# Ten-litre spraying quadcopter

**Who needs it, and why**
Small growers and spraying contractors treat plots that are too steep, wet or small for a tractor. They need a battery-powered quadcopter that carries spray liquid and applies it over the crop. One operator brings it in a van, flies it, refills it and changes its batteries at the field's edge.

**Performance**
- Payload: 10 kg, as 10 litres of liquid.
- Hover with a full tank: 15 minutes at 3,450 W or less.
- Full thrust: at least 1.8 times the full take-off weight.
- Spray a full tank in 6 minutes or less, over a swath of about 3.5 m.

**Mass and size**
- 14 kg ready to fly, before liquid.
- 25 kg at take-off, a legal limit.
- Folded for transport: within 950 × 650 × 800 mm.

**Loads and environment**
- Gusts included, each rotor's support carries 150 N upward.
- A hard landing with a full tank puts three times the aircraft's weight on the ground.
- Outdoor use in sun, dust, crop chemicals and its own spray.

**Must fit**
- Two stock 22.2 V, 22 Ah packs for a 44.4 V supply; each is 61 × 206 × 91 mm and 2.5 kg.
- A stock filler cap with the S60 × 6 thread of DIN 61, reached from outside the body.

**Handling and service**
- One person folds and unfolds it by hand, without tools.
- One action, without a tool, cuts all power.
- Packs are changed in the field within two minutes.
- A failed motor is replaced without opening the body.

**Business**
- 300 a year.
- A middle-priced product: cost matters, but not above reliability.
- Processes and suppliers are open.

The designer's answer:

**1. What a full tank asks of four rotors**

At 25 kg the aircraft weighs 245 N, so each rotor lifts 61 N, or about 64 N with the downwash on the body. The packs hold 44.4 V × 22 Ah = 977 Wh. Fifteen minutes at 3,450 W take 863 Wh, or 88% of that.

This sets the propeller: 716 mm across. Ideal hover power rises as the diameter falls, so 600 mm would need 3,450 × 716/600 = 4,120 W, or 1,030 Wh, more than the packs hold. Neighbouring discs stay about 195 mm apart.

**2. Direct drive**

At its 4,800 rpm limit a rotor gives 125 N for 4 N m. Hover therefore takes 4 × 64/125 = 2.05 N m, against the motor's 2.5 rated and 5 peak. A smaller motor with a 3:1 reducer would need only 0.7 N m, but would put gears and another seal out in the spray. I choose a flat outrunner, 104 mm across, on two 6901 bearings. The 80 A controllers are limited to 64 A.

**3. Arms that fold into the height of the tank**

The hinges lie 223 mm from the centre, which puts neighbours 315 mm apart. Arms folded sideways, 506 mm from hinge to end, would run past the next hinge and have to be stacked. Folded down, they use height that the tank and legs need anyway. The tubes end about 47 mm above the floor, and the motor leads loop 14 mm below them.

- **Tube:** 30 × 0.6 mm, 7075-T6. At the end of the socket's spigot, 150 N × 350 mm / 399 mm³ = 132 MPa, against a yield near 480. A carbon tube with a 1 mm wall would save less than a tenth of the tube's mass, at a higher price.
- **Hinge:** the arm's tongue bears on the fork's web about 20 mm above the pin. The force is 150 × 430/20 = 3.2 kN, or 57 MPa in the 6 mm pin's double shear; even soft 420 steel bears about 200.
- **Lock:** a plain latch pin would leave its play at the rotor. A threaded sleeve wedges on a 7° cone instead and draws the arm up to its stop. It opens in five turns by hand.

**4. Two thin plates instead of one thick one**

At the fork's screws an arm's moment is 150 N × 468 mm = 70 N m. One plate, with a 150 mm strip at 200 MPa, would have to be 3.7 mm thick. Two plates 40 mm apart turn the moment into 1.7 kN of pull below and push above. At a fork's two dowels, whose ends are chamfered by 0.3 mm, the bottom plate bears 1,700/(2 × 3 × 0.7) = 405 MPa, under its yield of 480. The bottom plate is 1 mm thick and the top one 1.5 mm, with six inner standoffs against buckling. Most of the electronics lie between them, and the bottom plate has no large windows, to keep spray out.

**5. Tank under the centre, legs around it**

Slung under the middle, the tank keeps its load on the aircraft's centre as it empties. It holds about 88,000 mm² × 122 mm = 10.7 litres, over a 31° conical floor that drains to the outlet.

The legs splay 20°, which widens the stance and clears the tank. A hard landing puts 3 × 245/4 = 184 N on each. The 25 × 0.6 mm tube then sees 184 × 170/274 = 114 MPa below its top joint, or 228 if one skid takes it all, and yields near 480. Pillars carry the legs' moments to both plates.

**6. A folding boom for the swath**

Nozzles under the motors would spray along only two tracks, about 910 mm apart. A boom on the landing gear spaces four nozzles over 1,770 mm. Its outer parts fold up by hand.

- Each outer boom weighs on its hinge with about 0.5 N m. Friction washers under 650 N hold 1.3 N m, so it stays where it is put.
- Four tips at 0.48 L/min and 2 bar give 1.92 L/min, and empty 10 litres in 5.2 minutes.
- The pump gives 3.5 L/min. Its bypass opens at 4.8 bar, and the hoses bear 10.

**7. Blades that fold but stay on**

At full speed a blade pulls about 2.6 kN, or 42 MPa in its moulded eye. Whether warm, damp PA6-GF30 bears that for long isn't shown; overspeed and endurance runs must settle it. A bronze bush in its root turns on an 8 mm steel sleeve, held by the hub below and a plate above. Disc springs press on the root with 115 N. That gives about 0.35 N m of friction, against 0.08 N m from a blade's own weight.

**8. Packs, leads and hoses**

- The packs stand under two hatches, 18 mm proud of their openings, to be gripped and lifted straight out.
- The arming plug under the front edge joins them in series. Pulling it cuts everything.
- There is no main fuse, since one that blew would drop the aircraft. But a short circuit could set the packs alight, so the lead from each pack's inlet must get a fuse that carries the peak of 4 × 64 = 256 A and blows only on a short. Its rating, and room for it along the lead, have to be worked out.
- Phase leads run through each hinge and tube, with slack for the 16 mm that folding draws out. They end in connectors at the tube's outer end, so a motor comes off there.
- The pump's leads go down one front leg.
- The suction line has a shut-off cock, so the strainer can be cleaned with the tank full.

**How 300 a year are made**

- Frame plates: laser-cut 7075, with the bottom plate's rim and dowel holes finished on a router.
- Legs, skids and booms: sawn tube, drilled. The rails are only sawn. The arm tubes also get turned ends.
- Forks, sockets, hubs, motor bases and bells: milled or turned aluminium, pocketed where the load allows.
- Blades and landing-gear tees: injection-moulded PA6-GF30. At 1,200 of each a year the moulds pay; the tees' cores draw out at 0.55°.
- Shell and hatches: thermoformed ASA with 3° of draft.
- Tank: rotationally moulded HDPE. Slots in the bottom plate take up its shrinkage.
- Bought: pump, nozzles, fittings, controllers, bearings, stators, magnets, connectors and fasteners.

**Order of assembly**

1. Fit pump and inner nozzles to the centre boom.
2. Build each landing-gear side, clamp it on, and add knuckle and outer boom.
3. Add the bottom plate, pillars, forks and standoffs.
4. Hang the tank, then fit the electronics.
5. Slide each lock sleeve onto its tube, bond the tube to its socket, add the motor and pin the arm in its fork.
6. Glue on the foam skirts, close the top plate, fasten the main leads and strap in the packs.
7. Fit the shell, then the balanced propellers. The arming plug goes in last.

**Check against the brief**

| Target | Verdict |
|---|---|
| 10 litres, 10 kg | Met: about 10.7 litres |
| 15 min at 3,450 W | To be tested; the packs would be flat after 17 min. The shafts take 4 × 2.05 N m × 360 rad/s = 2,950 W; at the 81% efficiency of full speed that is 3,640 W, a miss. Motors and controllers must reach 86% in hover, or the winding or propeller must change |
| Thrust 1.8 × weight | To be tested; on paper 4 × 125 × cos 5° / 245 = 2.03 |
| Tank sprayed in 6 min | Met: 5.2 min at 2 bar |
| Swath 3.5 m | To be tested, as downwash shapes it |
| 14 kg before liquid | Missed: the pieces add up to about 15 kg, before the fuses. At least 1 kg must come off motors, frame, tank and shell together, since hover leaves the motors only 0.45 of their 2.5 N m to spare; how, and at what price, has to be worked out |
| 25 kg at take-off | Missed with a brim-full tank: 15 + 10.7 = 25.7 kg, or 24.7 kg once that 1 kg is off, to be checked on a scale. With 10 litres, to be tested: estimated just under, with no margin even before the fuses go in |
| Folded size | Met: about 850 × 570 × 725 mm |
| 150 N at each rotor | Tube, pin and bottom plate pass on paper; the top plate's buckling and the whole hinge are to be tested |
| Landing at 3 × weight | Legs pass on paper; their joints are to be tested |
| Weather and chemicals | To be tested |
| 44.4 V, stock packs and cap | Met; the filler stands outside the shell |
| Folding without tools | No step needs one; the hand force that frees a wedged sleeve has to be measured |
| Power cut in one action | Met |
| Packs changed in 2 min | To be tested; each hatch has an M3 screw that needs a key |
| Motor replaced from outside | Met |
| Middle price | Not costed; parts and labour have to be priced before release |

Weak spots that stay open:
- The motors are open to the spray; only their bearings have seals. The windings need a coating proved in spray.
- The shell's arches round the arms stay open; the deck drains there. A spray test must show that the plugs inside stay dry.
- Only friction holds the folded blades. A strap for the van has to be added.

I have yet to put the two fuses, the lighter parts, the windings' coating and the blades' strap into the model that follows, and I won't release it until all are in.

design.py (build123d, millimetres) builds the pieces and their assembly, and ends with product, the parts list, where each made piece names the folder of its shop programs. Its other words: bodies: what moves as one, the first standing still; joins: how the copies of a body hold; joints: a tree, each at 0 in the pose drawn; stops: copies that meet at the end of a range; cables: drawn only; order: each copy with the way it comes from, and how far; show: about six seconds of the product at work; carries: the load of its use; yearly: how many are made in a year; spec: the ratings, loads, sizes and flows of such a product; drives: what moves each axis; tools: tool points with their payload; balances: it walks, flies, swims or balances. Part 1 of 4:

FILE: design.py
"""Ten-litre spraying quadcopter with folding arms, blades and boom."""

import functools
import math
from collections import defaultdict

from build123d import *


def sin(degrees):
    return math.sin(math.radians(degrees))


def cos(degrees):
    return math.cos(math.radians(degrees))


def tan(degrees):
    return math.tan(math.radians(degrees))


def stepped(start, *steps, edge=0.3, bore=False, sharp=()):
    """The (diameter, place) outline of a turned piece. Each step is (diameter, end); proud corners are broken by edge, but for the sharp places."""
    way, outline = -1 if bore else 1, []
    for k, (d, end) in enumerate(steps):
        before, after = (steps[j][0] if 0 <= j < len(steps) else None for j in (k - 1, k + 1))
        first, last = (edge and at not in sharp and (other is None or way * (d - other) > 4 * edge) for other, at in ((before, start), (after, end)))
        outline += [(d - 2 * way * edge, start), (d, start + edge)] if first else [(d, start)]
        outline += [(d, end - edge), (d - 2 * way * edge, end)] if last else [(d, end)]
        start = end
    return outline


def both(*points):
    """Each point of the first quarter with its images in the other three."""
    return list(dict.fromkeys((i * x + 0, j * y + 0) for x, y in points for i in (1, -1) for j in (1, -1)))


UP = (Align.CENTER, Align.CENTER, Align.MIN)
DOWN = (Align.CENTER, Align.CENTER, Align.MAX)
OUTWARD = (Align.MIN, Align.CENTER, Align.CENTER)
FACING_X = Location(Plane.YZ)
PITCH = {3: 0.5, 4: 0.7, 5: 0.8}  # metric coarse threads
CLEAR = {3: 3.3, 4: 4.3, 5: 5.3}  # clearance holes
G18, G14 = (9.73, 0.907), (13.16, 1.337)  # pipe threads G1/8 and G1/4: major diameter, pitch
CORE_DRAFT = 0.55
BOND = 0.1  # play of a bonded or clamped tube, on the diameter
DOWEL_D, DOWEL_L = 3, 6  # ISO 2338 m6
DOWEL_SEAT, DOWEL_SLIP, KEY_HOLE = DOWEL_D - 0.01, DOWEL_D + 0.03, 3.1  # a dowel's tight and free holes; a tube's hole for a dowel or an M3 that keys it

# ---- Axes
ARM_ANGLES = (45, 135, 225, 315)  # rear right, rear left, front left, front right
PIVOT_R, PIVOT_Z = 223, 552  # the arms' hinge pins
DIHEDRAL = 5
PIN_DROP = 7  # the pin lies this far under the tube's axis
ARM_REACH = 430  # hinge to rotor
ARM_FOLD = 90
BOOM_PIVOT_X = 357
BOOM_ROLL = 7  # the raised outer booms lean this far toward the filler
BOOM_FOLD = 93
BLADE_FOLD = 90
HATCH_SWING = 90
PROPELLER_POSE = ((91, 4, -4), (96, 5, -4), (88, 5, -1), (92, 2, 0))

# ---- Centre frame
DECK_T, ROOF_T = 1, 1.5  # the arms' thrust stretches the bottom plate, and squeezes the top one
DECK_Z, DECK_GAP = 537.5, 40  # top of the bottom plate; room between the plates
DECK_CHAMFER = 0.25  # round the bottom plate's rim, which a hand meets under the shell
DOWEL_SLOT = 4  # of a fork's two dowels, one stands in a hole and one in a slot this long that points at it
UNDER_Z, ROOF_Z = DECK_Z - DECK_T, DECK_Z + DECK_GAP + ROOF_T
BOTTOM_CORNERS = ((206, 107), (166, 128), (128, 166), (70, 196), (28, 206))
TOP_CORNERS = ((196, 96), (166, 128), (128, 166), (56, 193), (14, 206))
RIM_STANDOFFS, INNER_STANDOFFS = both((188, 52), (50, 184)), both((48, 78), (72, 0))  # the inner six keep the top plate from buckling under the arms' thrust
STANDOFFS = RIM_STANDOFFS + INNER_STANDOFFS
TOP_WINDOWS = (((0, -3), 84, 144), ((0, -147), 60, 56), ((0, 156), 72, 32),  # the bottom plate has none: it keeps spray off the electrics
               *[(at, 44, 52) for at in both((68, 142))], *[(at, 22, 58) for at in both((168, 38))])
WINDOW_R = 10
GROMMET_D, GROMMET_BORE = 18, 14
# A foam skirt closes the gap between the bottom plate and the shell's rim. It ends beside each fork, where the deck drains
SKIRT_WAIST, SKIRT_END, SKIRT_PLAY = 10, 22, 0.3
SKIRT_SECTION = ((200, 0), (206, 0), (225.7, SKIRT_WAIST), (225.5, 13), (222, 16), (216, 16), (199, SKIRT_WAIST))  # radius, height over the deck

# ---- Arm hinge
FORK_W, FORK_BACK, FORK_FRONT, FORK_WEB = 36, -58, 8, -16
FORK_CHANNEL, CHANNEL_R, FORK_CHAMFER, FORK_WIRE_HOLE, WIRE_RISE, LEAD_BUSH_L = 21, 5.5, 4, 13, 3, 8
FORK_SCREWS = [(x, y) for x in (-52, -24) for y in (-14.25, 14.25)]
FORK_THREAD, FORK_DRILL = 8.2, 9.7
FORK_WINDOW_X, FORK_WINDOW = -38, ((18, 30), (34, 18))  # a cross between the screws: lengths, heights
FORK_POCKET_X, FORK_POCKET, FORK_CORNER = -12.5, (13, 32, 4), 4.5  # in each side: length, height, depth
FORK_DOWELS, FORK_SILL = [(FORK_WINDOW_X, y) for _, y in FORK_SCREWS[:2]], (DECK_GAP - FORK_WINDOW[0][1]) / 2
NOSE_D, NOSE_END, NOSE_TAPER, NOSE_LEAD_IN = 35, 15.5, 7, 0.6  # the sleeve's mouth wedges on this cone, and draws the arm up against its stop
TONGUE_D, TONGUE_W, TONGUE_R, TONGUE_END, TONGUE_PLAY = 32.7, 20, 8, 17, 0.2
TROUGH_W, TROUGH_R, TROUGH_FLOOR, TROUGH_END, TROUGH_RAMP = 13, 6, -2, 21, (-5, 4.5)  # the leads' way over the pin
CHEEK_END = TONGUE_END + 0.5
PIN_D, PIN_LEAD_IN = 6, 0.4
LOCK_D, LOCK_PITCH, LOCK_TRAVEL, LOCK_RELIEF = 33, 2, 10, 29.8  # M33 x 2
SLEEVE_D, SLEEVE_START, SLEEVE_END, SLEEVE_THREAD = 38, FORK_FRONT + 1, 47, (18, 37.5)
SLEEVE_BAND_D, SLEEVE_BAND_X = 36.4, 42.5
ARM_D, TUBE_WALL, ARM_START, ARM_END = 30, 0.6, 40, 506
ARM_TIP_D, ARM_LEAD_IN = ARM_D - 0.8, ARM_START + 1.4  # 16 degrees at the inner end, to ISO 3601-2: the sleeve's O-ring rides up this
ARM_EDGE = 0.2  # the outer end, where hands and leads pass, and the hole that the O-ring slides over are broken by this
ARM_OUT = [(ARM_TIP_D, ARM_START), *stepped(ARM_LEAD_IN, (ARM_D, ARM_END), edge=ARM_EDGE, sharp=(ARM_LEAD_IN,))]
ARM_IN = stepped(ARM_START, (ARM_D - 2 * TUBE_WALL, ARM_END), edge=ARM_EDGE, bore=True, sharp=(ARM_START,))
SPIGOT_END, SOCKET_BORE, SOCKET_FLOOR, SOCKET_FLARE = 80, 25, 20, (27, 16)  # the spigot thins toward its end, which eases the bond there
KEY_SCREW_X = SLEEVE_END + LOCK_TRAVEL + 2.75  # its head stops the sleeve
SLEEVE_LAND, LAND_X = ARM_D + 0.3, ARM_START + 1.5
O_RING_CORD, O_RING_GROOVE, O_RING_X = 2, 33.4, (43, 45.7)  # squeezed 15% on the tube, it keeps spray out of the thread and the sleeve from shaking loose


def nose_d(x):
    return NOSE_D - 2 * (x - FORK_FRONT) * tan(NOSE_TAPER)


SOCKET_OUT = stepped(-TONGUE_R, (TONGUE_D, TONGUE_END), (LOCK_RELIEF, TROUGH_END), (LOCK_D, ARM_START), (ARM_D - 2 * TUBE_WALL - BOND, SPIGOT_END), edge=0.5, sharp=(TONGUE_END, TROUGH_END))
SOCKET_IN = [(SOCKET_BORE, SOCKET_FLOOR), (SOCKET_BORE, SPIGOT_END - SOCKET_FLARE[1]), (SOCKET_FLARE[0], SPIGOT_END)]
SLEEVE_OUT = stepped(SLEEVE_START, (SLEEVE_D, SLEEVE_BAND_X), (SLEEVE_BAND_D, SLEEVE_END), edge=0.35)
SLEEVE_MOUTH = [(nose_d(SLEEVE_START), SLEEVE_START), (LOCK_D, FORK_FRONT + (NOSE_D - LOCK_D) / 2 / tan(NOSE_TAPER))]
SLEEVE_IN = SLEEVE_MOUTH + stepped(SLEEVE_THREAD[0], (LOCK_D, LAND_X), (SLEEVE_LAND, O_RING_X[0]), (O_RING_GROOVE, O_RING_X[1]), (SLEEVE_LAND, SLEEVE_END), edge=0)[1:]
CLIP_GROOVE, CLIP_T, CLIP_SLOT = 5, 0.7, 0.8  # DIN 6799
PIN_GRIP = FORK_W + 0.1
PIN_SHANK, PIN_RELIEF = PIN_D - 0.03, 5.6
PIN_OUT = stepped(-PIN_GRIP - 3, (PIN_SHANK, 0), (10, 2), edge=0.4)
BUNG_X, BUNG_T, BULLET_D, BULLET_L, BULLET_PITCH = ARM_END - 20, 6, 6, 24, 8  # each motor unplugs in the tube's end

# ---- Motor mount
CLAMP_X, CLAMP_W, CLAMP_H, CLAMP_T, CLAMP_GAP, CLAMP_BOLT_Y = 61, 46, 18.5, 6, 0.1, 19  # the halves meet before they crush the tube
MOUNT_L, MOUNT_W, MOUNT_T, MOUNT_HOLE = 134, 48, 3, 24
MOUNT_SLOT_X, MOUNT_SLOT = 36, (30, 22)
PHASE_D, PHASE_TIE = 3.5, (54.5, 7.5)  # a tie through these holes holds the leads down, clear of the turning ring
MOTOR_PCD = 40  # four M4
MOTOR_Z = CLAMP_H + MOUNT_T

# ---- Motor, from its foot
MOTOR_D, MOTOR_H, BELL_T = 104, 35, 1.8
RING_BORE, RING_Z = 101, (8.5, 26.5)
BELL_BORE, BELL_SPIGOT_Z, BELL_BOSS_D, BELL_BOSS_Z = 97, 23.5, 30, 40
VENTS, VENT_W, VENT_L = 16, 15, 12
PUTTY_D, PUTTY_W, PUTTY_DEPTH = 84, 4, 0.6  # a groove under the bell's top, for balancing putty
STATOR_D, STATOR_SEAT, STATOR_Z, SLOTS = 95, 32, (9, 23), 36
AIR_GAP, POLES = 0.3, 42
FULL_RPM, PEAK_AMPS = 4800, 64  # the controllers' limits: this speed gives 125 N for 4 N m and 56 A, and this current 5 N m
BEARING_BORE, BEARING_D, BEARING_W, BEARING_RING = 12, 24, 6, 15.8  # 6901, clearance C3
BEARING_Z, BEARING_SEAT = (2.5, 20), BEARING_D - 0.02  # N7, still tight at 85 C; the outer rings go in with retaining compound
HUB_TOP = BEARING_Z[1] + BEARING_W
BASE_BORE, BASE_PAD_Z, BASE_VENT_R, BASE_SPOKE, BASE_VENT_CORNER = 21.5, 7, (18, 42), 9, 4.5  # a spoke at each screw
BASE_OUT = stepped(0, (90, 2), (50, BASE_PAD_Z), (35, STATOR_Z[0]), (STATOR_SEAT - 0.04, HUB_TOP))
BASE_IN = stepped(0, (BEARING_SEAT, BEARING_Z[0] + BEARING_W), (BASE_BORE, BEARING_Z[1]), (BEARING_SEAT, HUB_TOP), bore=True, sharp=(BEARING_Z[0] + BEARING_W,))
SHAFT_TOP, SHAFT_NECK, SHAFT_END, SHAFT_BORES, SHAFT_THREAD, SHAFT_DRILL = 57, 10, 0.4, ((9, 29), (6, 43)), 8, 10
CIRCLIP_GROOVE, CIRCLIP_SLOT = 11.5, 1.1  # DIN 471
SHAFT_SEAT = BEARING_BORE - 0.01  # hardened and ground, it slides into the inner rings; only the outer rings are pressed
PRELOAD_WASHER, PRELOAD_GAP, PRELOAD_PILOT = (12.8, 15.6, 0.2), 0.9, 12.6  # a wave washer between the upper inner ring and the collar
SEAT_END = HUB_TOP + 0.3
SHAFT_GROOVES = ((BEARING_Z[0] - CIRCLIP_SLOT, BEARING_Z[0]), (SEAT_END - 1, SEAT_END))  # the circlip's, and the grinding wheel's run-out
BELL_SEAT = SHAFT_NECK + 0.03
SHAFT_OUT = stepped(SHAFT_END, (SHAFT_SEAT, SEAT_END), (PRELOAD_PILOT, HUB_TOP + PRELOAD_GAP), (15.7, MOTOR_H - BELL_T), (BELL_SEAT, BELL_BOSS_Z), (SHAFT_NECK - 0.1, SHAFT_TOP))
SHAFT_OUT[-3] = (SHAFT_NECK - 0.1, BELL_BOSS_Z + 1)  # the lead-in of the press fit
BELL_OUT = stepped(BELL_SPIGOT_Z, (RING_BORE - 0.04, RING_Z[1]), (MOTOR_D, MOTOR_H), (BELL_BOSS_D - 0.05, BELL_BOSS_Z))
BELL_IN = stepped(BELL_SPIGOT_Z, (BELL_BORE, MOTOR_H - BELL_T), (SHAFT_NECK, BELL_BOSS_Z), bore=True)
RING_OUT = stepped(RING_Z[0], (MOTOR_D, RING_Z[1]))
RING_IN = stepped(RING_Z[0], (RING_BORE, RING_Z[1]), bore=True)
LEAD_OUT = (48.5, 2)  # where the three phases leave the winding: radius, height

# ---- Propeller
HUB_Z, HUB_BORE, HUB_PLATE_T = (37, 45), SHAFT_NECK + 0.2, 3
HUB_SCREW_R, HUB_WAIST_R, HUB_END_R, PLATE_WAIST_R, PLATE_END_R = 10.5, 19, 11, 15, 9
HUB_POCKET_X, HUB_POCKET = 23.5, (13, 18, 5.5)  # underneath; they take the propeller's balancing putty
BLADE_PIVOT, ROOT_R, ROOT_T, ROOT_SHOULDER, ROOT_GATE, ROOT_DRAFT = 36, 17, 11, (0.8, 1.5), (16.6, 4.5, 4.5), 1
ROOT_CORING = (11, 14, 3.5)  # a groove in each face of the eye keeps its walls even: both radii and the depth
# A blade pulls 2.6 kN at full speed, which is 42 MPa in its eye, and half that in a hover.
# Its bronze bush turns on a steel sleeve, which stands in a bore of the hub and passes through the hub plate
PIVOT_D, PIVOT_BORE, PIVOT_PILOT, ROOT_BUSH_D, ROOT_SHIM = 8, 5.1, 2, 12, (8.4, 16, 0.5)
BLADE_SPRING = (8.2, 16, 0.4, 0.9)  # DIN 2093 C 16: bore, outside, thickness, free height
BLADE_SPRINGS, BLADE_SPRING_SET = 3, 0.6  # stacked in turn and set down so far, they clamp the root with 115 N, and have 0.9 left before they are flat
HUB_POST_H, PLATE_PIVOT_HOLE = ROOT_T + 2 * ROOT_SHIM[2], PIVOT_D + 0.05
PIVOT_TOP = HUB_POST_H + HUB_PLATE_T + BLADE_SPRINGS * BLADE_SPRING[3] - BLADE_SPRING_SET
PIVOT_OUT = stepped(-PIVOT_PILOT, (PIVOT_D - 0.02, PIVOT_TOP), edge=0.2)
PIVOT_IN = stepped(-PIVOT_PILOT, (PIVOT_BORE, PIVOT_TOP), edge=0)
ROOT_BUSH_OUT = stepped(-ROOT_T / 2, (ROOT_BUSH_D, ROOT_T / 2), edge=0)  # knurled
ROOT_BUSH_IN = stepped(-ROOT_T / 2, (PIVOT_D + 0.03, ROOT_T / 2), bore=True)
STOP_LUG = (5, 14, 7.5)
BLADE_Z = HUB_Z[1] + HUB_POST_H / 2
BLADE_ROWS = (  # from the pivot: place, leading edge, trailing edge, pitch, thickness, how much of an aerofoil
    (-19, 16, -16, 0, 6, 0), (8, 16, -16, 0, 6, 0), (28, 15, -22, 12, 6.2, 0.6), (52, 15, -36, 21, 5.6, 1),
    (72, 15, -40, 20, 5.3, 1), (104, 15, -38, 17, 5, 1), (178, 15, -30, 11, 4.1, 1), (322, 14, -14, 6, 2.5, 1))
CAMBER, NOSE_HEAVY, TIP_R = 0.03, 0.6, 3  # the section is thickest well forward, so that lift does not twist it
TRAILING_EDGE = 0.7  # it ends round at this thickness, which the melt still fills

# ---- Shell and hatches
SHELL_R, RIM_Z, SKIRT_Z, CROWN_Z, SHELL_T, SHELL_DRAFT = 226, 547, 615, 701, 1.25, 3
DOME = ((46, 55), (320, 31.5))  # shoulder and crown: radius, angle
SEAT_R, SEAT_Z, SEAT_HOLE = 31.5, 701.5, 10  # the antenna stands on a low plinth
FLAT_Z, RIDGE_X, RECESS_Y, RIDGE_EDGE = 651, 42, 126, 4
ARCH_W, ARCH_Z = 52, 592
SHELL_SCREW_Z = 611
BAY_X, OPENING_X, OPENING = 118.5, 107, (89, 228, 12)  # a pack stands clear of the open hatch and above the opening, and lifts straight out
UPSTAND_H, UPSTAND_W, UPSTAND_R = 5, 3, 2.5  # round each opening, under the hatch: it turns water away
WINDOW_Y, WINDOW_Z, WINDOW_LEAN, WINDOW_W, WINDOW_L, WINDOW_T, PANE_R = 82, 695.9, 9, 50, 22, 2, 2.5
HATCH_TOP, HATCH_OUT, HATCH_L, HATCH_DRAFT, HATCH_T, HATCH_RIM_R = 678, 158, 242, 3, 1.3, 198
HINGE_Y, HINGE_Z, HINGE_K, HINGE_LEAF, HINGE_L, HINGE_T = 70, 675.5, 4.5, 10, 25, 0.9
HINGE_X = RIDGE_X - (HINGE_Z - FLAT_Z) * tan(SHELL_DRAFT) + HINGE_K / 2 / cos(SHELL_DRAFT)
HATCH_IN = HINGE_X + HINGE_K / 2 / cos(HATCH_DRAFT) - (HINGE_Z - FLAT_Z) * tan(HATCH_DRAFT)
POST_X, POST_D, POST_H, POST_THREAD, POST_DRILL = 183, 7, FLAT_Z - SHELL_T - ROOF_Z, 9, 11
POST_OUT = stepped(0, (POST_D, POST_H))
BRACKET_W, BRACKET_T, BRACKET_R, BRACKET_SCREWS_Y, BRACKET_HEEL, BRACKET_H = 20, 1.5, 2, (184, 198), 177, 38
BRACKET_PLAY = 0.25
BRACKET_Y = SHELL_R - SHELL_T - (ROOF_Z - RIM_Z) * tan(SHELL_DRAFT) - BRACKET_PLAY
CLINCH_HOLE = 5.4
ANTENNA_D, ANTENNA_H = 58, 12

# ---- Batteries and electronics
PACK = (61, 206, 91)
TRAY_T, TRAY_R, TRAY_CORNER, TRAY_STUD_Y, PAD_T, PAD_R = 1, 1.5, 2, 96, 3, 3
PACK_SEAT, TRAY_BEND, TRAY_LIP = PACK[1] + 6, 60, 23  # the longest pack has play, and the padded lips flare wider than the opening above them
TRAY_LIP_W, TRAY_FLOOR_L = 38, PACK[1] + 1  # a lip leaves room for the fork's screw beside it
PAD, END_PAD, END_PAD_T = (12, PACK[1] - 10), (TRAY_LIP_W - 2, TRAY_LIP - 3), 2
BAY_WINDOW = (PACK[0] - 14, 140)
PACK_Z = ROOF_Z + TRAY_T + PAD_T
STRAP_Y, STRAP_W, STRAP_T = 80, 16, 1.2
STRAP_SLOTS = [(i * BAY_X + j * (PACK[0] + STRAP_T) / 2, y) for i in (1, -1) for j in (1, -1) for y in (STRAP_Y, -STRAP_Y)]
INLET_X, INLET_Y, INLET_EAR, INLET_EAR_T, INLET_H, INLET_POLE = 75, -57.5, 19, 2.5, 12, 6.5  # each pack's plug stands beside it, with a finger's room at both ends
MAIN_D, MAIN_PITCH, MAIN_BEND = 6, 7, 18  # 8 AWG; out and back lie side by side, so that their fields nearly cancel at the compass
TERMINAL_AT, TERMINAL, TERMINAL_THREAD, TERMINAL_PINS, TERMINAL_PIN, TERMINAL_PIN_D = (9, -54), (13, 13, 10), 8, (2.54, 2.54, 5, 5), 1.13, 1.5
LUG_T, LUG_D, LUG_REACH = 1.5, 8, 21
COVER_T, COVER_BORE, COVER_ROOM, COVER_DRAFT = 1.7, TERMINAL[0] - 0.4, TERMINAL[2] + LUG_D, 1  # a rubber cover over each pole and its lug
NOTCH_DRAFT = 3  # the lead's notch widens toward its mouth; the mould shuts on its flanks
ARMING_Y, ARMING, ARMING_POLE, ARMING_SCREW, ARMING_PLUG_L = -165, (36, 28, 17), TERMINAL_AT[0], (14, -10.5), 16  # under the bottom plate's edge, where a hand reaches it between the rotors
ARMING_POST = (2 * ARMING_POLE + TERMINAL[0], TERMINAL[1])
BOARD_AF, BOARD_T, BOARD_LIFT = 130, 1.6, 8
BOARD_TOP = DECK_Z + BOARD_LIFT + BOARD_T
BOARD_SCREWS = both((22, 35))
XT90_R, XT90_PITCH, XT30_AT, XT30_PITCH = 52, 10.9, (14, 54), 5
TERMINAL_TOP = BOARD_TOP + TERMINAL[2]
ESC, ESC_AT = (84, 35, 19), (-5, 104)
CONTROLLER, CONTROLLER_PAD, CONTROLLER_Z = (72, 48, 18), (66, 42), BOARD_TOP + PAD_T
TOP_PORTS, END_PORTS = [(x, 14) for x in range(-25, 26, 10)], (-10, 10)
POWER_MODULE, POWER_MODULE_AT = (36, 46, 16), (-24, 113)
PUMP_DRIVER, PUMP_DRIVER_AT = (30, 56, 16), (157, 0)
RECEIVER, RECEIVER_AT = (40, 26, 12), (0, 158)
AERIAL_AT, AERIAL_HOLE, AERIAL_L = (190, 20), 6, 60  # one on each side, under the plates and beside the tank
LAMP = (26, 18, 9)
MAIN, XT90, XT30, PHASE, SERVO, SEALED = (26, 12.5), (21, 10), (10, 5), (24, 9), (8, 3), (6, 6)  # plugs: width, height

# ---- Tank
TANK_W, TANK_L, TANK_CORNER, TANK_TOP, TANK_T, TANK_DRAFT, TANK_EDGE = 304, 310, 40, 530, 2, 1, 8
SCALLOP_R, SCALLOP_DEPTH, TANK_DISH = 150, 9, 100
TANK_APEX, TANK_SLOPE = 332, 31
NECK_X, NECK_Y, NECK_Z, SPOUT_D, NECK_FOOT, NECK_TOP = -92, -250, 500, 58, 531, 552
NECK_D, NECK_PITCH = 60, 6  # DIN 61, S60 x 6: it takes a stock cap
NECK_HOLE, NECK_BORE, NECK_THREAD = 50, 46, 18.5
NECK_OUT = stepped(NECK_FOOT - TANK_T, (NECK_HOLE, NECK_FOOT), (NECK_D, NECK_TOP), edge=0.5, sharp=(NECK_FOOT,))
NECK_IN = stepped(NECK_FOOT - TANK_T, (NECK_BORE, NECK_TOP), edge=0.5, bore=True)
OUTLET_D, OUTLET_Z, OUTLET_HOLE, OUTLET_BOSS = 44, 324, 22, 8
BOSS_OUT = stepped(-TANK_T, (OUTLET_HOLE, 0), (30, OUTLET_BOSS), edge=0.5, sharp=(0,))
INSERT_D, INSERT_L, INSERT_POCKET, TANK_BOSS_D = 6, 8, 9.5, (36, 22)  # the wall closes round each insert's pocket
INSERT_FLANGE, TANK_WASHER = (12, 1), (4.3, 12, 1.6)  # the screw clamps the plate between these, and no plastic; DIN 7349
TANK_BOSS_H = UNDER_Z - INSERT_FLANGE[1] - TANK_TOP
TANK_SCREWS = both((116, 66), (72, 128))  # a driver reaches all through the top plate
TANK_SLOT = (9, 6)  # each points at the tank's middle, and gives its shrinkage 2.5 each way along and 1 across
CAP_D, CAP_DEPTH, CAP_CORE, CAP_THREAD, CAP_RIBS, CAP_RIM, CAP_DISH = 63, 22, 54.8, (-20, -1.7), 8, 74, 56
SEAL_T, SEAL_GAP, SEAL_SEAT, SEAL_BORE = 2, 1.7, 1.5, 46

# ---- Landing gear
SKID_X, SKID_D, SKID_L, SKID_SLEEVE_D, SKID_SLEEVE_Y, SKID_SLEEVE_L, SKID_RINGS = 373, 18, 538, 35, 114, 114, 7
SKID_Z = SKID_SLEEVE_D / 2
SKID_CAP_D, SKID_CAP_L, SKID_CAP_END = 22, 22, 3
LEG_Y, LEG_D, LEG_L, SPLAY = 90, 25, 510, 20
FOOT_D, FOOT_FLATS, FOOT_L, FOOT_SHOULDER, FOOT_TOP, FOOT_BOLT, FOOT_BORE = 25.6, 24.6, 36, 24, 48, 36, 17
LEG_SPAN = (UNDER_Z - SKID_Z) / cos(SPLAY)  # skid to bottom plate, along the leg
LEG_TOP_X = SKID_X - LEG_SPAN * sin(SPLAY)
LEG_HEAD, LEG_HEAD_D, LEG_SPIGOT, LEG_BOLT = LEG_SPAN - FOOT_SHOULDER - LEG_L, 36, 38, 30
PILLAR_D, PILLAR_BORE, PILLAR_FLANGE, PILLAR_CAP, PILLAR_PILOT, PILOT_DEPTH = 16, 12, 4, 8.5, 15, 2.5  # it takes a leg's moment to both plates
PILLAR_LEAD_Z, PILLAR_SLOT = 22, 18  # a sealed plug turns through this slot into the bore
LEG_SOCKET_BORE, LEG_SOCKET_TOP = 21, 7
LEG_SOCKET_OUT = [*stepped(-LEG_HEAD - LEG_SPIGOT, (LEG_D - 2 * (TUBE_WALL + BOND), -LEG_HEAD), edge=0.4, sharp=(-LEG_HEAD,)), (LEG_D + 1, -LEG_HEAD), (LEG_HEAD_D, -LEG_SOCKET_TOP), (LEG_HEAD_D, LEG_SOCKET_TOP)]
LEG_SOCKET_IN = [*stepped(-LEG_HEAD - LEG_SPIGOT, (LEG_SOCKET_BORE, -LEG_HEAD - 2), edge=0.4, bore=True, sharp=(-LEG_HEAD - 2,)), (PILLAR_BORE, 3 - LEG_HEAD), (PILLAR_BORE, LEG_SOCKET_TOP)]
LINER, LINER_SEAT = (3.2, 6, 23), 5.98  # a smooth sleeve keeps the leads off the cross bolt's thread
LEG_SCREWS, LEG_THREAD, LEG_DRILL = ((13.5, 0), (-4, 11.5), (-4, -11.5)), 8.2, 9.7
PILLAR_OUT = stepped(-DECK_T - 2, (PILLAR_PILOT - 0.1, 0), (LEG_HEAD_D, PILLAR_FLANGE), (PILLAR_D, DECK_GAP), edge=0.4)
LEG_LEAD_AT, LEG_LEAD_HOLE, LEG_GROMMET_T = 200, 10, 1.5
RAIL_AT, RAIL_L, TEE_D, TEE_L, TEE_BRANCH_D, TEE_REACH, TEE_FILLET = 146, 148, 30, 40, 20, 36, 1.5
RAIL_X, RAIL_Z = SKID_X - RAIL_AT * sin(SPLAY), SKID_Z + RAIL_AT * cos(SPLAY)

# ---- Boom
BOOM_D, BOOM_WALL, CROSS_OFFSET, CROSS_W, CROSS_H, CROSS_SCREW, CROSS_SLIT = 14, TUBE_WALL, 16, 20, 46, 19, 1.5
CROSS_BORE = BOOM_D + 0.05
BOOM_Z = RAIL_Z + CROSS_OFFSET
KNUCKLE_D, KNUCKLE_BACK, KNUCKLE_R, KNUCKLE_W, KNUCKLE_SPIGOT, KNUCKLE_BOLT = 20, -22, 8, 14, 36, -51
KNUCKLE_FLOOR, KNUCKLE_HOLE, KNUCKLE_LEAD_IN = -16, 5.1, 0.5  # long, thin cheeks give under the bolt
KNUCKLE_BORE = (9, 34)  # in the spigot: across, deep
KNUCKLE_OUT = stepped(KNUCKLE_BACK - KNUCKLE_SPIGOT, (BOOM_D - 2 * BOOM_WALL - BOND, KNUCKLE_BACK), (KNUCKLE_D, KNUCKLE_R))
FRICTION_D, FRICTION_T, FRICTION_SEAT, FRICTION_SUNK = 10, 1, 9.92, 0.5
BOOM_SPRING, BOOM_SPRING_SET = (5.2, 10, 0.5, 0.75), 0.19  # DIN 2093 A 10; a nested pair at each end of the bolt keeps 650 N on the washers, for 1.3 N m
BOOM_STACK = BOOM_SPRING[2] + BOOM_SPRING[3] - BOOM_SPRING_SET
BOOM_BODY_D, BOOM_BODY_END, BOOM_SOCKET_D, BOOM_SEAT, BOOM_SOCKET_END, BOOM_BOLT, BOOM_END = 22, 44, 18, 16, 62, 55, 555
BOOM_SHOULDER, BOOM_TONGUE_R, BOOM_TONGUE_W = KNUCKLE_R + 0.05, 7.5, 6
KNUCKLE_SLOT = BOOM_TONGUE_W + 2 * (FRICTION_T - FRICTION_SUNK) + 0.06
BOOM_SOCKET_OUT = stepped(-BOOM_TONGUE_R, (BOOM_BODY_D, BOOM_BODY_END), (BOOM_SOCKET_D, BOOM_SOCKET_END))
BOOM_SOCKET_IN = [(BOOM_D + BOND, BOOM_SEAT), (BOOM_D + BOND, BOOM_SOCKET_END - 0.4), (BOOM_D + BOND + 0.8, BOOM_SOCKET_END)]
INNER_NOZZLE_X, OUTER_NOZZLE_X, TIE_X = 272, 528, 385
BUSH_D, BUSH_L, BUSH_SLIT = 21, 28, 1.5  # for the nozzles' clamps, which suit 1/2 inch pipe
BUSH_RELIEF = (18, 18)  # in the bore, so that it grips the boom at both ends: across, long
BUSH_OUT = stepped(-BUSH_L / 2, (BUSH_D, BUSH_L / 2))
BUSH_IN = stepped(-BUSH_L / 2, (CROSS_BORE, BUSH_L / 2), bore=True)
NOZZLE_PORT_Z, NOZZLE_INLET, NOZZLE_OUTLET, NOZZLE_CAP_Z, NOZZLE_LUG_Y = -28, -40, 15, -70, 17.5
HOSE_D, SUCTION_D = 6, 8
PUMP_PLATE_W, PUMP_PLATE_T, PUMP_PLATE_Z, PUMP_PLATE_Y = 162, 2, (-82, 33), 18
HANGER_X, HANGER_W, HANGER_BOLTS, HANGER_Z = 42, 6.5, (0, -27), (-33, 10)
PUMP_FEET = [(x, z) for x in (6, 66) for z in (17, -73)]
PUMP_Y, PUMP_Z, PUMP_PORT_X, PUMP_PORT, PUMP_END = 53, -32, -38, 36, 85
METER_L, FILTER_L = 24, 30


# ---------------------------------------------------------------- shared features

def half_section(outside, inside=(), axis=Axis.Z):
    """The sketch that is revolved about the axis for a turned piece."""
    plane = Plane(origin=(0, 0, 0), x_dir=(0, 1, 0) if axis == Axis.X else (1, 0, 0), z_dir=(0, 0, -1) if axis == Axis.X else (0, -1, 0))
    inside = list(inside) or [(0, outside[0][1]), (0, outside[-1][1])]
    if inside[0][1] > outside[0][1]:  # a blind bore
        inside = [(0, outside[0][1]), (0, inside[0][1]), *inside]
    with BuildSketch(plane) as section:
        with BuildLine():
            Polyline([(d / 2, z) for d, z in outside + inside[::-1]], close=True)
        make_face()
    return section.sketch


def tapped_hole(d, thread, drilled):
    """A blind tapped hole, down from z = 0."""
    with BuildPart() as hole:
        Cylinder(d / 2, 2 * thread)
        Cylinder((d - PITCH[d]) / 2, drilled, align=DOWN)
    return hole.part


def tube(d, wall, start, end, axis, holes=()):
    """A length of tube; each hole is (place on its axis, diameter, way, through both walls or not)."""
    with BuildPart() as length:
        with BuildSketch(Plane(axis.direction * start, z_dir=axis.direction)):
            Circle(d / 2)
            Circle(d / 2 - wall, mode=Mode.SUBTRACT)
        extrude(amount=end - start)
        for at, size, way, through in holes:
            with Locations(Plane(axis.direction * at, z_dir=way)):
                Cylinder(size / 2, 2 * d, align=Align.CENTER if through else UP, mode=Mode.SUBTRACT)
    return length.part


def lozenge(waist, end):
    """The outline of the propeller's hub pieces."""
    slope = math.degrees(math.asin((waist - end) / BLADE_PIVOT))
    with BuildSketch() as outline:
        with BuildLine():
            for turn in (1, -1):
                a, b = Vector(waist * sin(slope), waist * cos(slope)), Vector(BLADE_PIVOT + end * sin(slope), end * cos(slope))
                ThreePointArc(Vector(-a.X, a.Y) * turn, (0, waist * turn), a * turn)
                Line(a * turn, b * turn)
                ThreePointArc(b * turn, ((BLADE_PIVOT + end) * turn, 0), Vector(b.X, -b.Y) * turn)
                Line(Vector(b.X, -b.Y) * turn, Vector(a.X, -a.Y) * turn)
        make_face()
    return outline.sketch


# ---------------------------------------------------------------- centre frame

FORK_HOLES, DOWEL_PLACES = [[tuple(round(v, 2) for v in (Rot(0, 0, a) * Pos(PIVOT_R + x, y)).position)[:2] for a in ARM_ANGLES for x, y in places] for places in (FORK_SCREWS, FORK_DOWELS)]
DOWEL_HOLES, DOWEL_SLOTS = DOWEL_PLACES[::2], [Location(at, a + 90) for at, a in zip(DOWEL_PLACES[1::2], ARM_ANGLES)]
PILLARS = both((round(LEG_TOP_X, 2), LEG_Y))
LEG_HOLES = both(*[(round(LEG_TOP_X + x, 2), LEG_Y + y) for x, y in LEG_SCREWS])
BRACKET_HOLES = both(*[(0, y) for y in BRACKET_SCREWS_Y])
BAYS, TRAY_HOLES = both((BAY_X, 0)), both((BAY_X, TRAY_STUD_Y))
INLET_PLACES = [(x, INLET_Y) for x, _ in both((INLET_X, 0))]
INLET_HOLES = [(x, y + j * INLET_EAR) for x, y in INLET_PLACES for j in (1, -1)]
ARMING_HOLES = [(i * ARMING_SCREW[0], ARMING_Y + ARMING_SCREW[1]) for i in (1, -1)]
AERIALS = [(i * AERIAL_AT[0], AERIAL_AT[1]) for i in (1, -1)]
TERMINALS = [(i * TERMINAL_AT[0], TERMINAL_AT[1]) for i in (1, -1)]


def plate_outline(corners, windows=()):
    quarter = list(corners)
    half = quarter + [(-x, y) for x, y in quarter[::-1]]
    with BuildSketch() as outline:
        Polygon(*half, *[(x, -y) for x, y in half[::-1]], align=None)
        fillet(outline.vertices(), 12)
        for at, width, length in windows:
            with Locations(at):
                RectangleRounded(width, length, WINDOW_R, mode=Mode.SUBTRACT)
    return outline.sketch


def make_bottom_plate():
    with BuildPart() as plate:
        extrude(plate_outline(BOTTOM_CORNERS), DECK_T)
        chamfer(plate.faces().filter_by(Plane.XY).edges(), DECK_CHAMFER)
        with Locations(*FORK_HOLES, *LEG_HOLES):
            Hole(CLEAR[4] / 2)
        with Locations(*STANDOFFS, *BOARD_SCREWS, *ARMING_HOLES):
            Hole(CLEAR[3] / 2)
        with Locations(*DOWEL_HOLES):
            Hole(DOWEL_SLIP / 2)
        with Locations(*PILLARS):
            Hole((PILLAR_PILOT + 0.1) / 2)
        with Locations(*AERIALS):
            Hole(AERIAL_HOLE / 2)
        with BuildSketch():
            with Locations((0, ARMING_Y)):
                RectangleRounded(ARMING_POST[0] + 0.8, ARMING_POST[1] + 0.8, 0.8)
            with Locations(*[Location(at, math.degrees(math.atan2(at[1], at[0]))) for at in TANK_SCREWS]):
                SlotOverall(*TANK_SLOT)
            with Locations(*DOWEL_SLOTS):
                SlotOverall(DOWEL_SLOT, DOWEL_SLIP)
        extrude(amount=DECK_T, mode=Mode.SUBTRACT)
    return plate.part


def make_top_plate():
    with BuildPart() as plate:
        extrude(plate_outline(TOP_CORNERS, [*TOP_WINDOWS, *[(at, *BAY_WINDOW) for at in BAYS]]), ROOF_T)
        with Locations(*FORK_HOLES):
            Hole(CLEAR[4] / 2)
        with Locations(*PILLARS):
            Hole(CLEAR[5] / 2)
        with Locations(*STANDOFFS, *BRACKET_HOLES, *TRAY_HOLES, *INLET_HOLES, *both((POST_X, 0))):
            Hole(CLEAR[3] / 2)
        with Locations(*INLET_PLACES):
            Hole(GROMMET_D / 2 + 0.1)
        with BuildSketch():
            with Locations(*STRAP_SLOTS):
                SlotOverall(STRAP_W + 5, 4, rotation=90)
        extrude(amount=ROOF_T, mode=Mode.SUBTRACT)
    return plate.part


def make_end_skirt():
    """It lies between two arms that point along x and y."""
    with BuildPart() as skirt:
        with BuildSketch(Plane.XZ):
            Polygon(*SKIRT_SECTION, align=None)
        revolve(axis=Axis.Z, revolution_arc=90)
        with Locations((SKIRT_END, SKIRT_END, 0)):
            Box(SHELL_R, SHELL_R, DECK_GAP, align=Align.MIN, mode=Mode.INTERSECT)
    return skirt.part


def make_side_skirt():
    """The same, with room for two leg pillars and their screws."""
    head = HEADS["ISO7380"][4][1]
    with BuildPart() as skirt:
        add(make_end_skirt())
        with Locations(*[Rot(0, 0, ARM_ANGLES[0]) * Pos(at) for at in PILLARS[:2]]):
            Cylinder(PILLAR_D / 2 + SKIRT_PLAY, DECK_GAP, align=UP, mode=Mode.SUBTRACT)
            Cylinder(LEG_HEAD_D / 2 + SKIRT_PLAY, PILLAR_FLANGE + head, align=UP, mode=Mode.SUBTRACT)
    return skirt.part


# ---------------------------------------------------------------- arm

ALONG_ARM = Rot(0, -DIHEDRAL, 0) * Pos(0, 0, PIN_DROP)  # from the hinge pin to the tube's axis
FORK_Z = (DECK_Z - PIVOT_Z, DECK_Z + DECK_GAP - PIVOT_Z)


def fork_side():
    low, high = FORK_Z
    with BuildSketch(Plane.XZ) as side:
        Polygon((FORK_BACK, low), *[((FORK_FRONT - z * sin(DIHEDRAL)) / cos(DIHEDRAL), z) for z in FORK_Z], (FORK_BACK, high), align=None)
        chamfer(side.vertices().sort_by(Axis.X)[-1], FORK_CHAMFER)  # the arm swings round this corner
        with Locations((FORK_WINDOW_X, (low + high) / 2)):
            for size in FORK_WINDOW:
                RectangleRounded(*size, FORK_CORNER, mode=Mode.SUBTRACT)
    return side.sketch


def make_hinge_fork():
    low, high = FORK_Z
    with BuildPart() as fork:
        extrude(fork_side(), FORK_W / 2, both=True)
        with BuildSketch(Plane.XY.offset(low)):
            with Locations((FORK_WEB - 30, 0)):
                RectangleRounded(60, FORK_CHANNEL, CHANNEL_R)
        extrude(amount=DECK_GAP, mode=Mode.SUBTRACT)
        with BuildSketch(*[Plane.XZ.offset(way * FORK_W / 2) for way in (1, -1)]):
            with Locations((FORK_POCKET_X, (low + high) / 2)):
                RectangleRounded(*FORK_POCKET[:2], FORK_CORNER)
        extrude(amount=FORK_POCKET[2], both=True, mode=Mode.SUBTRACT)
        with Locations(ALONG_ARM):
            with Locations(Location((FORK_FRONT, 0, 0), (0, 90, 0))):  # noses, which the lock sleeve runs over
                Cone(NOSE_D / 2, nose_d(NOSE_END) / 2, NOSE_END - FORK_FRONT, align=UP)
            with Locations(*[Location((NOSE_END, y, 0), (0, 0, 45)) for _, y in both((0, (TONGUE_W + TONGUE_PLAY) / 2))]):
                Box(NOSE_LEAD_IN / sin(45), NOSE_LEAD_IN / sin(45), 60, mode=Mode.SUBTRACT)
            with Locations((-TONGUE_R, 0, 0)):  # the floor of this slot takes the rotor's thrust
                Box(40, TONGUE_W + TONGUE_PLAY, 60, align=OUTWARD, mode=Mode.SUBTRACT)
            with Locations((-TONGUE_R - 5, 0, WIRE_RISE)):
                Cylinder(FORK_WIRE_HOLE / 2, 20, rotation=(0, 90, 0), mode=Mode.SUBTRACT)
        with Locations(Location((0, FORK_W / 2, 0), (-90, 0, 0))):
            CounterSinkHole(PIN_D / 2, PIN_D / 2 + PIN_LEAD_IN, counter_sink_angle=90)
        with Locations(*[(x, y, low) for x, y in FORK_DOWELS]):
            Cylinder(DOWEL_SEAT / 2, FORK_SILL + 1, align=UP, mode=Mode.SUBTRACT)
        with Locations(*[Location((x, y, z), (turn, 0, 0)) for x, y in FORK_SCREWS for z, turn in ((high, 0), (low, 180))]):
            add(tapped_hole(4, FORK_THREAD, FORK_DRILL), mode=Mode.SUBTRACT)
    return fork.part


def make_arm_socket():
    with BuildPart() as socket:
        revolve(half_section(SOCKET_OUT, SOCKET_IN, Axis.X), Axis.X)
        with Locations(*[(CHEEK_END - 20, y, 0) for y in (TONGUE_W / 2 + 5, -TONGUE_W / 2 - 5)]):
            Box(40, 10, 40, mode=Mode.SUBTRACT)
        with BuildSketch(Plane.YZ.offset(TROUGH_END)):  # the motor's leads lie in this trough
            with Locations((0, TROUGH_FLOOR)):
                RectangleRounded(TROUGH_W, 40, TROUGH_R, align=(Align.CENTER, Align.MIN))
        extrude(amount=-40, mode=Mode.SUBTRACT)
        with Locations(Location((TROUGH_RAMP[0], 0, TROUGH_RAMP[1]), (0, -135, 0))):  # and bend round this ramp when the arm hangs
            Cylinder(TROUGH_R, 20, align=UP, mode=Mode.SUBTRACT)
        with BuildSketch(Plane.XZ):  # the heel, whose flat underside stops the folded arm
            with Locations((TONGUE_END + 1, -PIN_DROP + 10)):
                Rectangle(40, 30, align=(Align.MAX, Align.MAX))
            with Locations((-TONGUE_R, -PIN_DROP - TONGUE_R)):
                RectangleRounded(60, 60, TONGUE_R + 1, align=(Align.MIN, Align.MIN), mode=Mode.SUBTRACT)
        extrude(amount=TONGUE_W, both=True, mode=Mode.SUBTRACT)
        with Locations(Location((0, TONGUE_W / 2, -PIN_DROP), (-90, 0, 0))):
            CounterSinkHole(PIN_D / 2, PIN_D / 2 + PIN_LEAD_IN, counter_sink_angle=90)
        with Locations((KEY_SCREW_X, 0, 0)):
            Cylinder(3 / 2, ARM_D, align=UP, mode=Mode.SUBTRACT)
    return socket.part


def make_lock_sleeve():
    with BuildPart() as sleeve:
        revolve(half_section(SLEEVE_OUT, SLEEVE_IN, Axis.X), Axis.X)
    return sleeve.part


def make_hinge_pin():
    with BuildPart() as pin:
        revolve(half_section(PIN_OUT), Axis.Z)
        for d, z in ((CLIP_GROOVE, -PIN_GRIP), (PIN_RELIEF, 0)):
            with BuildSketch(Plane.XY.offset(z)):
                Circle(PIN_D)
                Circle(d / 2, mode=Mode.SUBTRACT)
            extrude(amount=-CLIP_SLOT, mode=Mode.SUBTRACT)
    return pin.part


ARM_KEY, *ARM_DOWELS = [(x, 0, ARM_D / 2) for x in (KEY_SCREW_X, ARM_REACH - CLAMP_X, ARM_REACH + CLAMP_X)]  # drilled in one line, they set the rotor upright


def make_arm_tube():
    with BuildPart() as arm:
        revolve(half_section(ARM_OUT, ARM_IN, Axis.X), Axis.X)
        with Locations(ARM_KEY):
            CounterSinkHole(KEY_HOLE / 2, KEY_HOLE / 2 + ARM_EDGE, ARM_D / 2, counter_sink_angle=90)
        with Locations(*ARM_DOWELS):
            Hole(KEY_HOLE / 2, ARM_D / 2)
    return arm.part


BULLETS = [(0, n * BULLET_PITCH) for n in (-1, 0, 1)]
BUNG_D, BUNG_HOLE = ARM_D - 2 * TUBE_WALL + 1.2, BULLET_D - 0.8


def make_tube_bung():
    """It grips the tube and the three connectors, and keeps spray out of the arm."""
    with BuildPart() as bung:
        with BuildSketch():
            Circle(BUNG_D / 2)
            with Locations(*BULLETS):
                Circle(BUNG_HOLE / 2, mode=Mode.SUBTRACT)
        extrude(amount=BUNG_T)
    return bung.part


def make_clamp_half():
    with BuildPart() as half:
        with BuildSketch(Plane.YZ):
            with Locations((0, CLAMP_GAP)):
                Rectangle(CLAMP_W, CLAMP_H - CLAMP_GAP, align=(Align.CENTER, Align.MIN))
            Circle(ARM_D / 2, mode=Mode.SUBTRACT)
        extrude(amount=CLAMP_T / 2, both=True)
        with Locations(*both((0, CLAMP_BOLT_Y))):
            Hole(CLEAR[3] / 2)
        Hole(DOWEL_SEAT / 2)  # a dowel in each upper half keys the mount to the tube
    return half.part


MOTOR_SCREWS = both((round(MOTOR_PCD / 2 * cos(45), 2),) * 2)
CLAMP_BOLTS = both((CLAMP_X, CLAMP_BOLT_Y))


def make_motor_plate():
    with BuildPart() as plate:
        with BuildSketch():
            RectangleRounded(MOUNT_L, MOUNT_W, 2)
            Circle(MOUNT_HOLE / 2, mode=Mode.SUBTRACT)
            with Locations(*both((MOUNT_SLOT_X, 0))):
                RectangleRounded(*MOUNT_SLOT, 6, mode=Mode.SUBTRACT)
        extrude(amount=MOUNT_T)
        with Locations(*MOTOR_SCREWS):
            Hole(CLEAR[4] / 2)
        with Locations(*CLAMP_BOLTS, *[(PHASE_TIE[0], y) for _, y in both(PHASE_TIE)[:2]]):
            Hole(CLEAR[3] / 2)
    return plate.part


# ---------------------------------------------------------------- motor

def base_vents():
    with BuildSketch() as vents:
        Circle(BASE_VENT_R[1])
        Circle(BASE_VENT_R[0], mode=Mode.SUBTRACT)
        for turn in (45, -45):
            Rectangle(MOTOR_D, BASE_SPOKE, rotation=turn, mode=Mode.SUBTRACT)
        fillet([v for v in vents.vertices() if abs(v.Y) > 1], BASE_VENT_CORNER)
    return vents.sketch


def make_motor_base():
    with BuildPart() as base:
        revolve(half_section(BASE_OUT, BASE_IN), Axis.Z)
        with Locations(*MOTOR_SCREWS):
            Hole(4 / 2)
        extrude(base_vents(), BASE_PAD_Z, mode=Mode.SUBTRACT)
    return base.part

HUB_SCREWS = both((HUB_SCREW_R, 0), (0, HUB_SCREW_R))


def make_motor_bell():
    with BuildPart() as bell:
        revolve(half_section(BELL_OUT, BELL_IN), Axis.Z)
        with Locations((0, 0, MOTOR_H - BELL_T)):
            with PolarLocations(RING_BORE / 2, VENTS):  # cooling air leaves between the posts
                Box(VENT_L, VENT_W, MOTOR_H, align=DOWN, mode=Mode.SUBTRACT)
        with BuildSketch(Plane.XY.offset(MOTOR_H - BELL_T)):
            Circle((PUTTY_D + PUTTY_W) / 2)
            Circle((PUTTY_D - PUTTY_W) / 2, mode=Mode.SUBTRACT)
        extrude(amount=PUTTY_DEPTH, mode=Mode.SUBTRACT)
        with Locations(*HUB_SCREWS):
            Hole(3 / 2, MOTOR_H + BELL_BOSS_Z)
    return bell.part


def make_flux_ring():
    with BuildPart() as ring:
        revolve(half_section(RING_OUT, RING_IN), Axis.Z)
    return ring.part


def make_motor_shaft():
    with BuildPart() as shaft:
        revolve(half_section(SHAFT_OUT), Axis.Z)
        for start, end in SHAFT_GROOVES:
            with BuildSketch(Plane.XY.offset(start)):
                Circle(BEARING_BORE)
                Circle(CIRCLIP_GROOVE / 2, mode=Mode.SUBTRACT)
            extrude(amount=end - start, mode=Mode.SUBTRACT)
        for d, end in SHAFT_BORES:
            Cylinder(d / 2, end, align=UP, mode=Mode.SUBTRACT)
        with Locations((0, 0, SHAFT_TOP)):
            add(tapped_hole(5, SHAFT_THREAD, SHAFT_DRILL), mode=Mode.SUBTRACT)
    return shaft.part


@functools.cache
def make_stator_core():
    with BuildPart() as core:
        with BuildSketch(Plane.XY.offset(STATOR_Z[0])):
            Circle(STATOR_D / 2)
            Circle(STATOR_D / 2 - 1.5, mode=Mode.SUBTRACT)
            with PolarLocations(STATOR_D / 2, SLOTS, start_angle=180 / SLOTS):
                Rectangle(5, 1.8, mode=Mode.SUBTRACT)
            with PolarLocations(39.5, SLOTS):
                Rectangle(14.5, 3)
            Circle(33)
            Circle(30, mode=Mode.SUBTRACT)
            with PolarLocations(24, 4):
                Rectangle(14, 5)
            Circle(19)
            Circle(STATOR_SEAT / 2, mode=Mode.SUBTRACT)
        extrude(amount=STATOR_Z[1] - STATOR_Z[0])
    return core.part


def make_stator_winding():
    low, high = STATOR_Z[0] - 3, STATOR_Z[1] + 3
    with BuildPart() as coil:
        with BuildSketch(Plane.YZ.offset(34)):
            with Locations((0, (low + high) / 2)):
                Rectangle(5.6, high - low)
                Rectangle(3, STATOR_Z[1] - STATOR_Z[0], mode=Mode.SUBTRACT)
        extrude(amount=11)
    with BuildPart() as winding:
        with PolarLocations(0, SLOTS):
            add(coil.part)
        with BuildSketch(Plane.XY.offset(low - 1)):  # the links between the coils
            Circle(39)
            Circle(36, mode=Mode.SUBTRACT)
        extrude(amount=2)
        with BuildSketch(Plane.XZ):  # the three tails, sleeved and laced down over the base's rim
            Polygon((37, 2.25), (45.5, 2.25), (45.5, 0.25), (LEAD_OUT[0], 0.25), (LEAD_OUT[0], 4), (46, 6.25), (37, 6.25), align=None)
        extrude(amount=6, both=True)
    return winding.part


def make_magnet_set():
    inner, outer = STATOR_D / 2 + AIR_GAP, RING_BORE / 2 - 0.02
    with BuildPart() as magnets:
        with BuildSketch(Plane.XY.offset(STATOR_Z[0])):
            Circle(outer)
            Circle(inner, mode=Mode.SUBTRACT)
            with PolarLocations(inner, POLES):
                Rectangle(4, 1.4, mode=Mode.SUBTRACT)
        extrude(amount=STATOR_Z[1] - STATOR_Z[0])
    return magnets.part


# ---------------------------------------------------------------- propeller

PIVOTS = both((BLADE_PIVOT, 0))


def make_propeller_hub():
    with BuildPart() as hub:
        extrude(Plane.XY.offset(HUB_Z[0]) * lozenge(HUB_WAIST_R, HUB_END_R), HUB_Z[1] - HUB_Z[0])
        with Locations(*[(x, 0, HUB_Z[1]) for x, _ in both((BLADE_PIVOT - ROOT_R - 0.1 - STOP_LUG[0] / 2, 0))]):
            Box(*STOP_LUG, align=UP)  # a folded blade lies against these
        Cylinder(BELL_BOSS_D / 2, BELL_BOSS_Z, align=UP, mode=Mode.SUBTRACT)
        Hole(HUB_BORE / 2, SHAFT_TOP)
        with Locations(*HUB_SCREWS):
            Hole(CLEAR[3] / 2, SHAFT_TOP)
        with Locations(*[(x, y, HUB_Z[1]) for x, y in PIVOTS]):
            CounterBoreHole(5 / 2, PIVOT_D / 2, PIVOT_PILOT)
        with BuildSketch(Plane.XY.offset(HUB_Z[0])):
            with Locations(*both((HUB_POCKET_X, 0))):
                RectangleRounded(*HUB_POCKET[:2], 4.5)
        extrude(amount=HUB_POCKET[2], mode=Mode.SUBTRACT)
    return hub.part


def make_pivot_sleeve():
    with BuildPart() as sleeve:
        revolve(half_section(PIVOT_OUT, PIVOT_IN), Axis.Z)
    return sleeve.part


def make_root_bush():
    with BuildPart() as bush:
        revolve(half_section(ROOT_BUSH_OUT, ROOT_BUSH_IN), Axis.Z)
    return bush.part


def make_hub_plate():
    with BuildPart() as plate:
        extrude(lozenge(PLATE_WAIST_R, PLATE_END_R), HUB_PLATE_T)
        with BuildSketch():
            with Locations(*both((17, 0))):
                SlotOverall(20, 7)
        extrude(amount=HUB_PLATE_T, mode=Mode.SUBTRACT)
        Hole(CLEAR[5] / 2)
        with Locations(*both((0, HUB_SCREW_R))):
            Hole(CLEAR[3] / 2)
        with Locations(*PIVOTS):
            Hole(PLATE_PIVOT_HOLE / 2)
    return plate.part


def blade_stations(count=28):
    """The blade's rows at even steps, on smooth curves through those given."""
    rates = [[(q - p) / (b[0] - a[0]) for p, q in zip(a, b)] for a, b in zip(BLADE_ROWS, BLADE_ROWS[1:])]
    slopes = [rates[0], *([2 * p * q / (p + q) if p * q > 0 else 0 for p, q in zip(a, b)] for a, b in zip(rates, rates[1:])), rates[-1]]
    for n in range(count + 1):
        x = BLADE_ROWS[0][0] + n * (BLADE_ROWS[-1][0] - BLADE_ROWS[0][0]) / count
        k = sum(row[0] < x for row in BLADE_ROWS[1:-1])
        step = BLADE_ROWS[k + 1][0] - BLADE_ROWS[k][0]
        t = (x - BLADE_ROWS[k][0]) / step
        yield [a + (b - a) * t * t * (3 - 2 * t) + step * t * (1 - t) * (p * (1 - t) - q * t) for a, b, p, q in zip(*BLADE_ROWS[k:k + 2], *slopes[k:k + 2])]


def mean_line(row, part):
    """The point of a blade's mean line that lies that part of the chord behind the leading edge."""
    x, lead, trail, pitch, _, foil = row
    y = lead + (trail - lead) * part
    return Vector(x, y, y * tan(pitch) + 4 * CAMBER * foil * (lead - trail) * part * (1 - part))


def aerofoil(row):
    thickness, foil = row[4:]
    points = []
    for turn in range(0, 360, 15):
        swell = abs(sin(turn)) ** (0.3 + 0.4 * foil) * (1 + NOSE_HEAVY * foil * cos(turn)) / (1 + (NOSE_HEAVY * foil) ** 2 / 2)
        height = max(swell * thickness, TRAILING_EDGE) if turn % 180 else 0
        points.append(mean_line(row, (1 - cos(turn)) / 2) + Vector(0, 0, math.copysign(height / 2, 180 - turn)))
    return Face(Wire(Edge.make_spline(points, periodic=True, parameters=list(range(len(points) + 1)))))


def root_boss():
    top, foot = ROOT_R - ROOT_SHOULDER[0], ROOT_R + ROOT_SHOULDER[1]
    with BuildPart() as boss:
        with BuildSketch(Plane.XZ):
            Polygon((0, -ROOT_T / 2), (top, -ROOT_T / 2), (foot, 0), (top, ROOT_T / 2), (0, ROOT_T / 2), align=None)
        revolve(axis=Axis.Z)
    return boss.part.rotate(Axis.Z, 180)


def root_groove():
    inner, outer, depth = ROOT_CORING
    floor, draft = ROOT_T / 2 - depth, depth * tan(2 * ROOT_DRAFT)
    with BuildPart() as groove:
        with BuildSketch(Plane.XZ) as section:
            Polygon((inner, ROOT_T / 2), (inner + draft, floor), (outer - draft, floor), (outer, ROOT_T / 2), align=None)
            fillet(section.vertices().group_by(Axis.Y)[0], 0.9)
        revolve(axis=Axis.Z)
    return groove.part


def root_waste():
    """The root is round, with two flanks that meet the hub's stops and a flat for the gate."""
    with BuildPart() as waste:
        with Locations((10, 0, 0)):
            Box(2 * ROOT_R, 50, ROOT_T + 6, align=(Align.MAX, Align.CENTER, Align.CENTER))
        with BuildSketch():
            Circle(ROOT_R)
            Rectangle(ROOT_R, 2 * ROOT_R, align=(Align.MIN, Align.CENTER))
            with Locations((-ROOT_GATE[0], 0)):
                Rectangle(2, ROOT_R, align=(Align.MAX, Align.CENTER), mode=Mode.SUBTRACT)
        extrude(amount=ROOT_T / 2 + 3, both=True, taper=ROOT_DRAFT, mode=Mode.SUBTRACT)
    return waste.part


@functools.cache
def make_blade_anticlockwise():
    tip, lead, trail = BLADE_ROWS[-1][:3]
    with BuildPart() as blade:
        loft([aerofoil(row) for row in blade_stations()])
        add(root_boss())
        add(root_waste(), mode=Mode.SUBTRACT)
        with BuildSketch(Plane.XY.offset(-10)):
            with Locations((tip, 0)):
                Rectangle(2 * TIP_R + 2, 60)
            with Locations((tip - 0.2, (lead + trail) / 2)):
                RectangleRounded(40, lead - trail + 1.6, TIP_R + 1, align=(Align.MAX, Align.CENTER), mode=Mode.SUBTRACT)
        extrude(amount=20, mode=Mode.SUBTRACT)
        with Locations(HOME, FLIP):
            add(root_groove(), mode=Mode.SUBTRACT)
        Hole(ROOT_BUSH_D / 2)
    return blade.part


def make_blade_clockwise():
    with BuildPart() as blade:
        add(make_blade_anticlockwise())
        mirror(about=Plane.XZ, mode=Mode.REPLACE)
    return blade.part


# ---------------------------------------------------------------- shell

@functools.cache
def shell_body(inset, skirt=0):
    """The dome with its two flats and the antenna's seat, inset from the outside and carried on under the rim by skirt."""
    upward, inward = Vector(-sin(SHELL_DRAFT), cos(SHELL_DRAFT)), Vector(-cos(SHELL_DRAFT), -sin(SHELL_DRAFT))
    with BuildPart() as body:
        with BuildSketch(Plane.YZ):
            with BuildLine():
                rim = (SHELL_R - inset / cos(SHELL_DRAFT) + skirt * tan(SHELL_DRAFT), RIM_Z - skirt)
                edge = Line(rim, Vector(SHELL_R, RIM_Z) + upward * (SKIRT_Z - RIM_Z) + inward * inset)
                for radius, angle in DOME:
                    edge = JernArc(edge @ 1, edge % 1, radius - inset, angle)
                plinth = SEAT_R - inset / 2
                Polyline(edge @ 1, (plinth + 0.8, (edge @ 1).Y), (plinth, SEAT_Z - inset), (0, SEAT_Z - inset), (0, rim[1]), rim)
            make_face()
        dome = revolve(axis=Axis.Z)
        grow = 2 * (inset / cos(SHELL_DRAFT) + (CROWN_Z - FLAT_Z) * tan(SHELL_DRAFT))
        with BuildSketch(Plane((0, 0, CROWN_Z), x_dir=(1, 0, 0), z_dir=(0, 0, -1))):
            with Locations(*both((RIDGE_X + 120, 0))):
                RectangleRounded(240 + grow, 2 * RECESS_Y + grow, 6 + grow / 2)
        extrude(amount=CROWN_Z - SKIRT_Z + 10, taper=SHELL_DRAFT, mode=Mode.SUBTRACT)
        fillet(body.edges().filter_by(lambda e: e.geom_type not in (GeomType.LINE, GeomType.CIRCLE)), RIDGE_EDGE - inset)
        split(bisect_by=Plane.XY.offset(FLAT_Z - inset))  # this is the ridge; the rest of the dome goes under it
        add(dome.split(Plane.XY.offset(FLAT_Z - inset), keep=Keep.BOTTOM))
        with BuildSketch(Plane.XY.offset(FLAT_Z - inset)):
            with Locations(*both((OPENING_X, 0))):
                RectangleRounded(*[size + k * (UPSTAND_W - inset) for size, k in zip(OPENING, (2, 2, 1))])
        upstands = extrude(amount=UPSTAND_H, taper=SHELL_DRAFT, mode=Mode.PRIVATE)
        add(upstands.fillet(UPSTAND_R - inset, upstands.edges().group_by(Axis.Z)[-1]))
    return body.part


WINDOW_AT = Pos(0, WINDOW_Y, WINDOW_Z) * Rot(-WINDOW_LEAN, 0, 0)
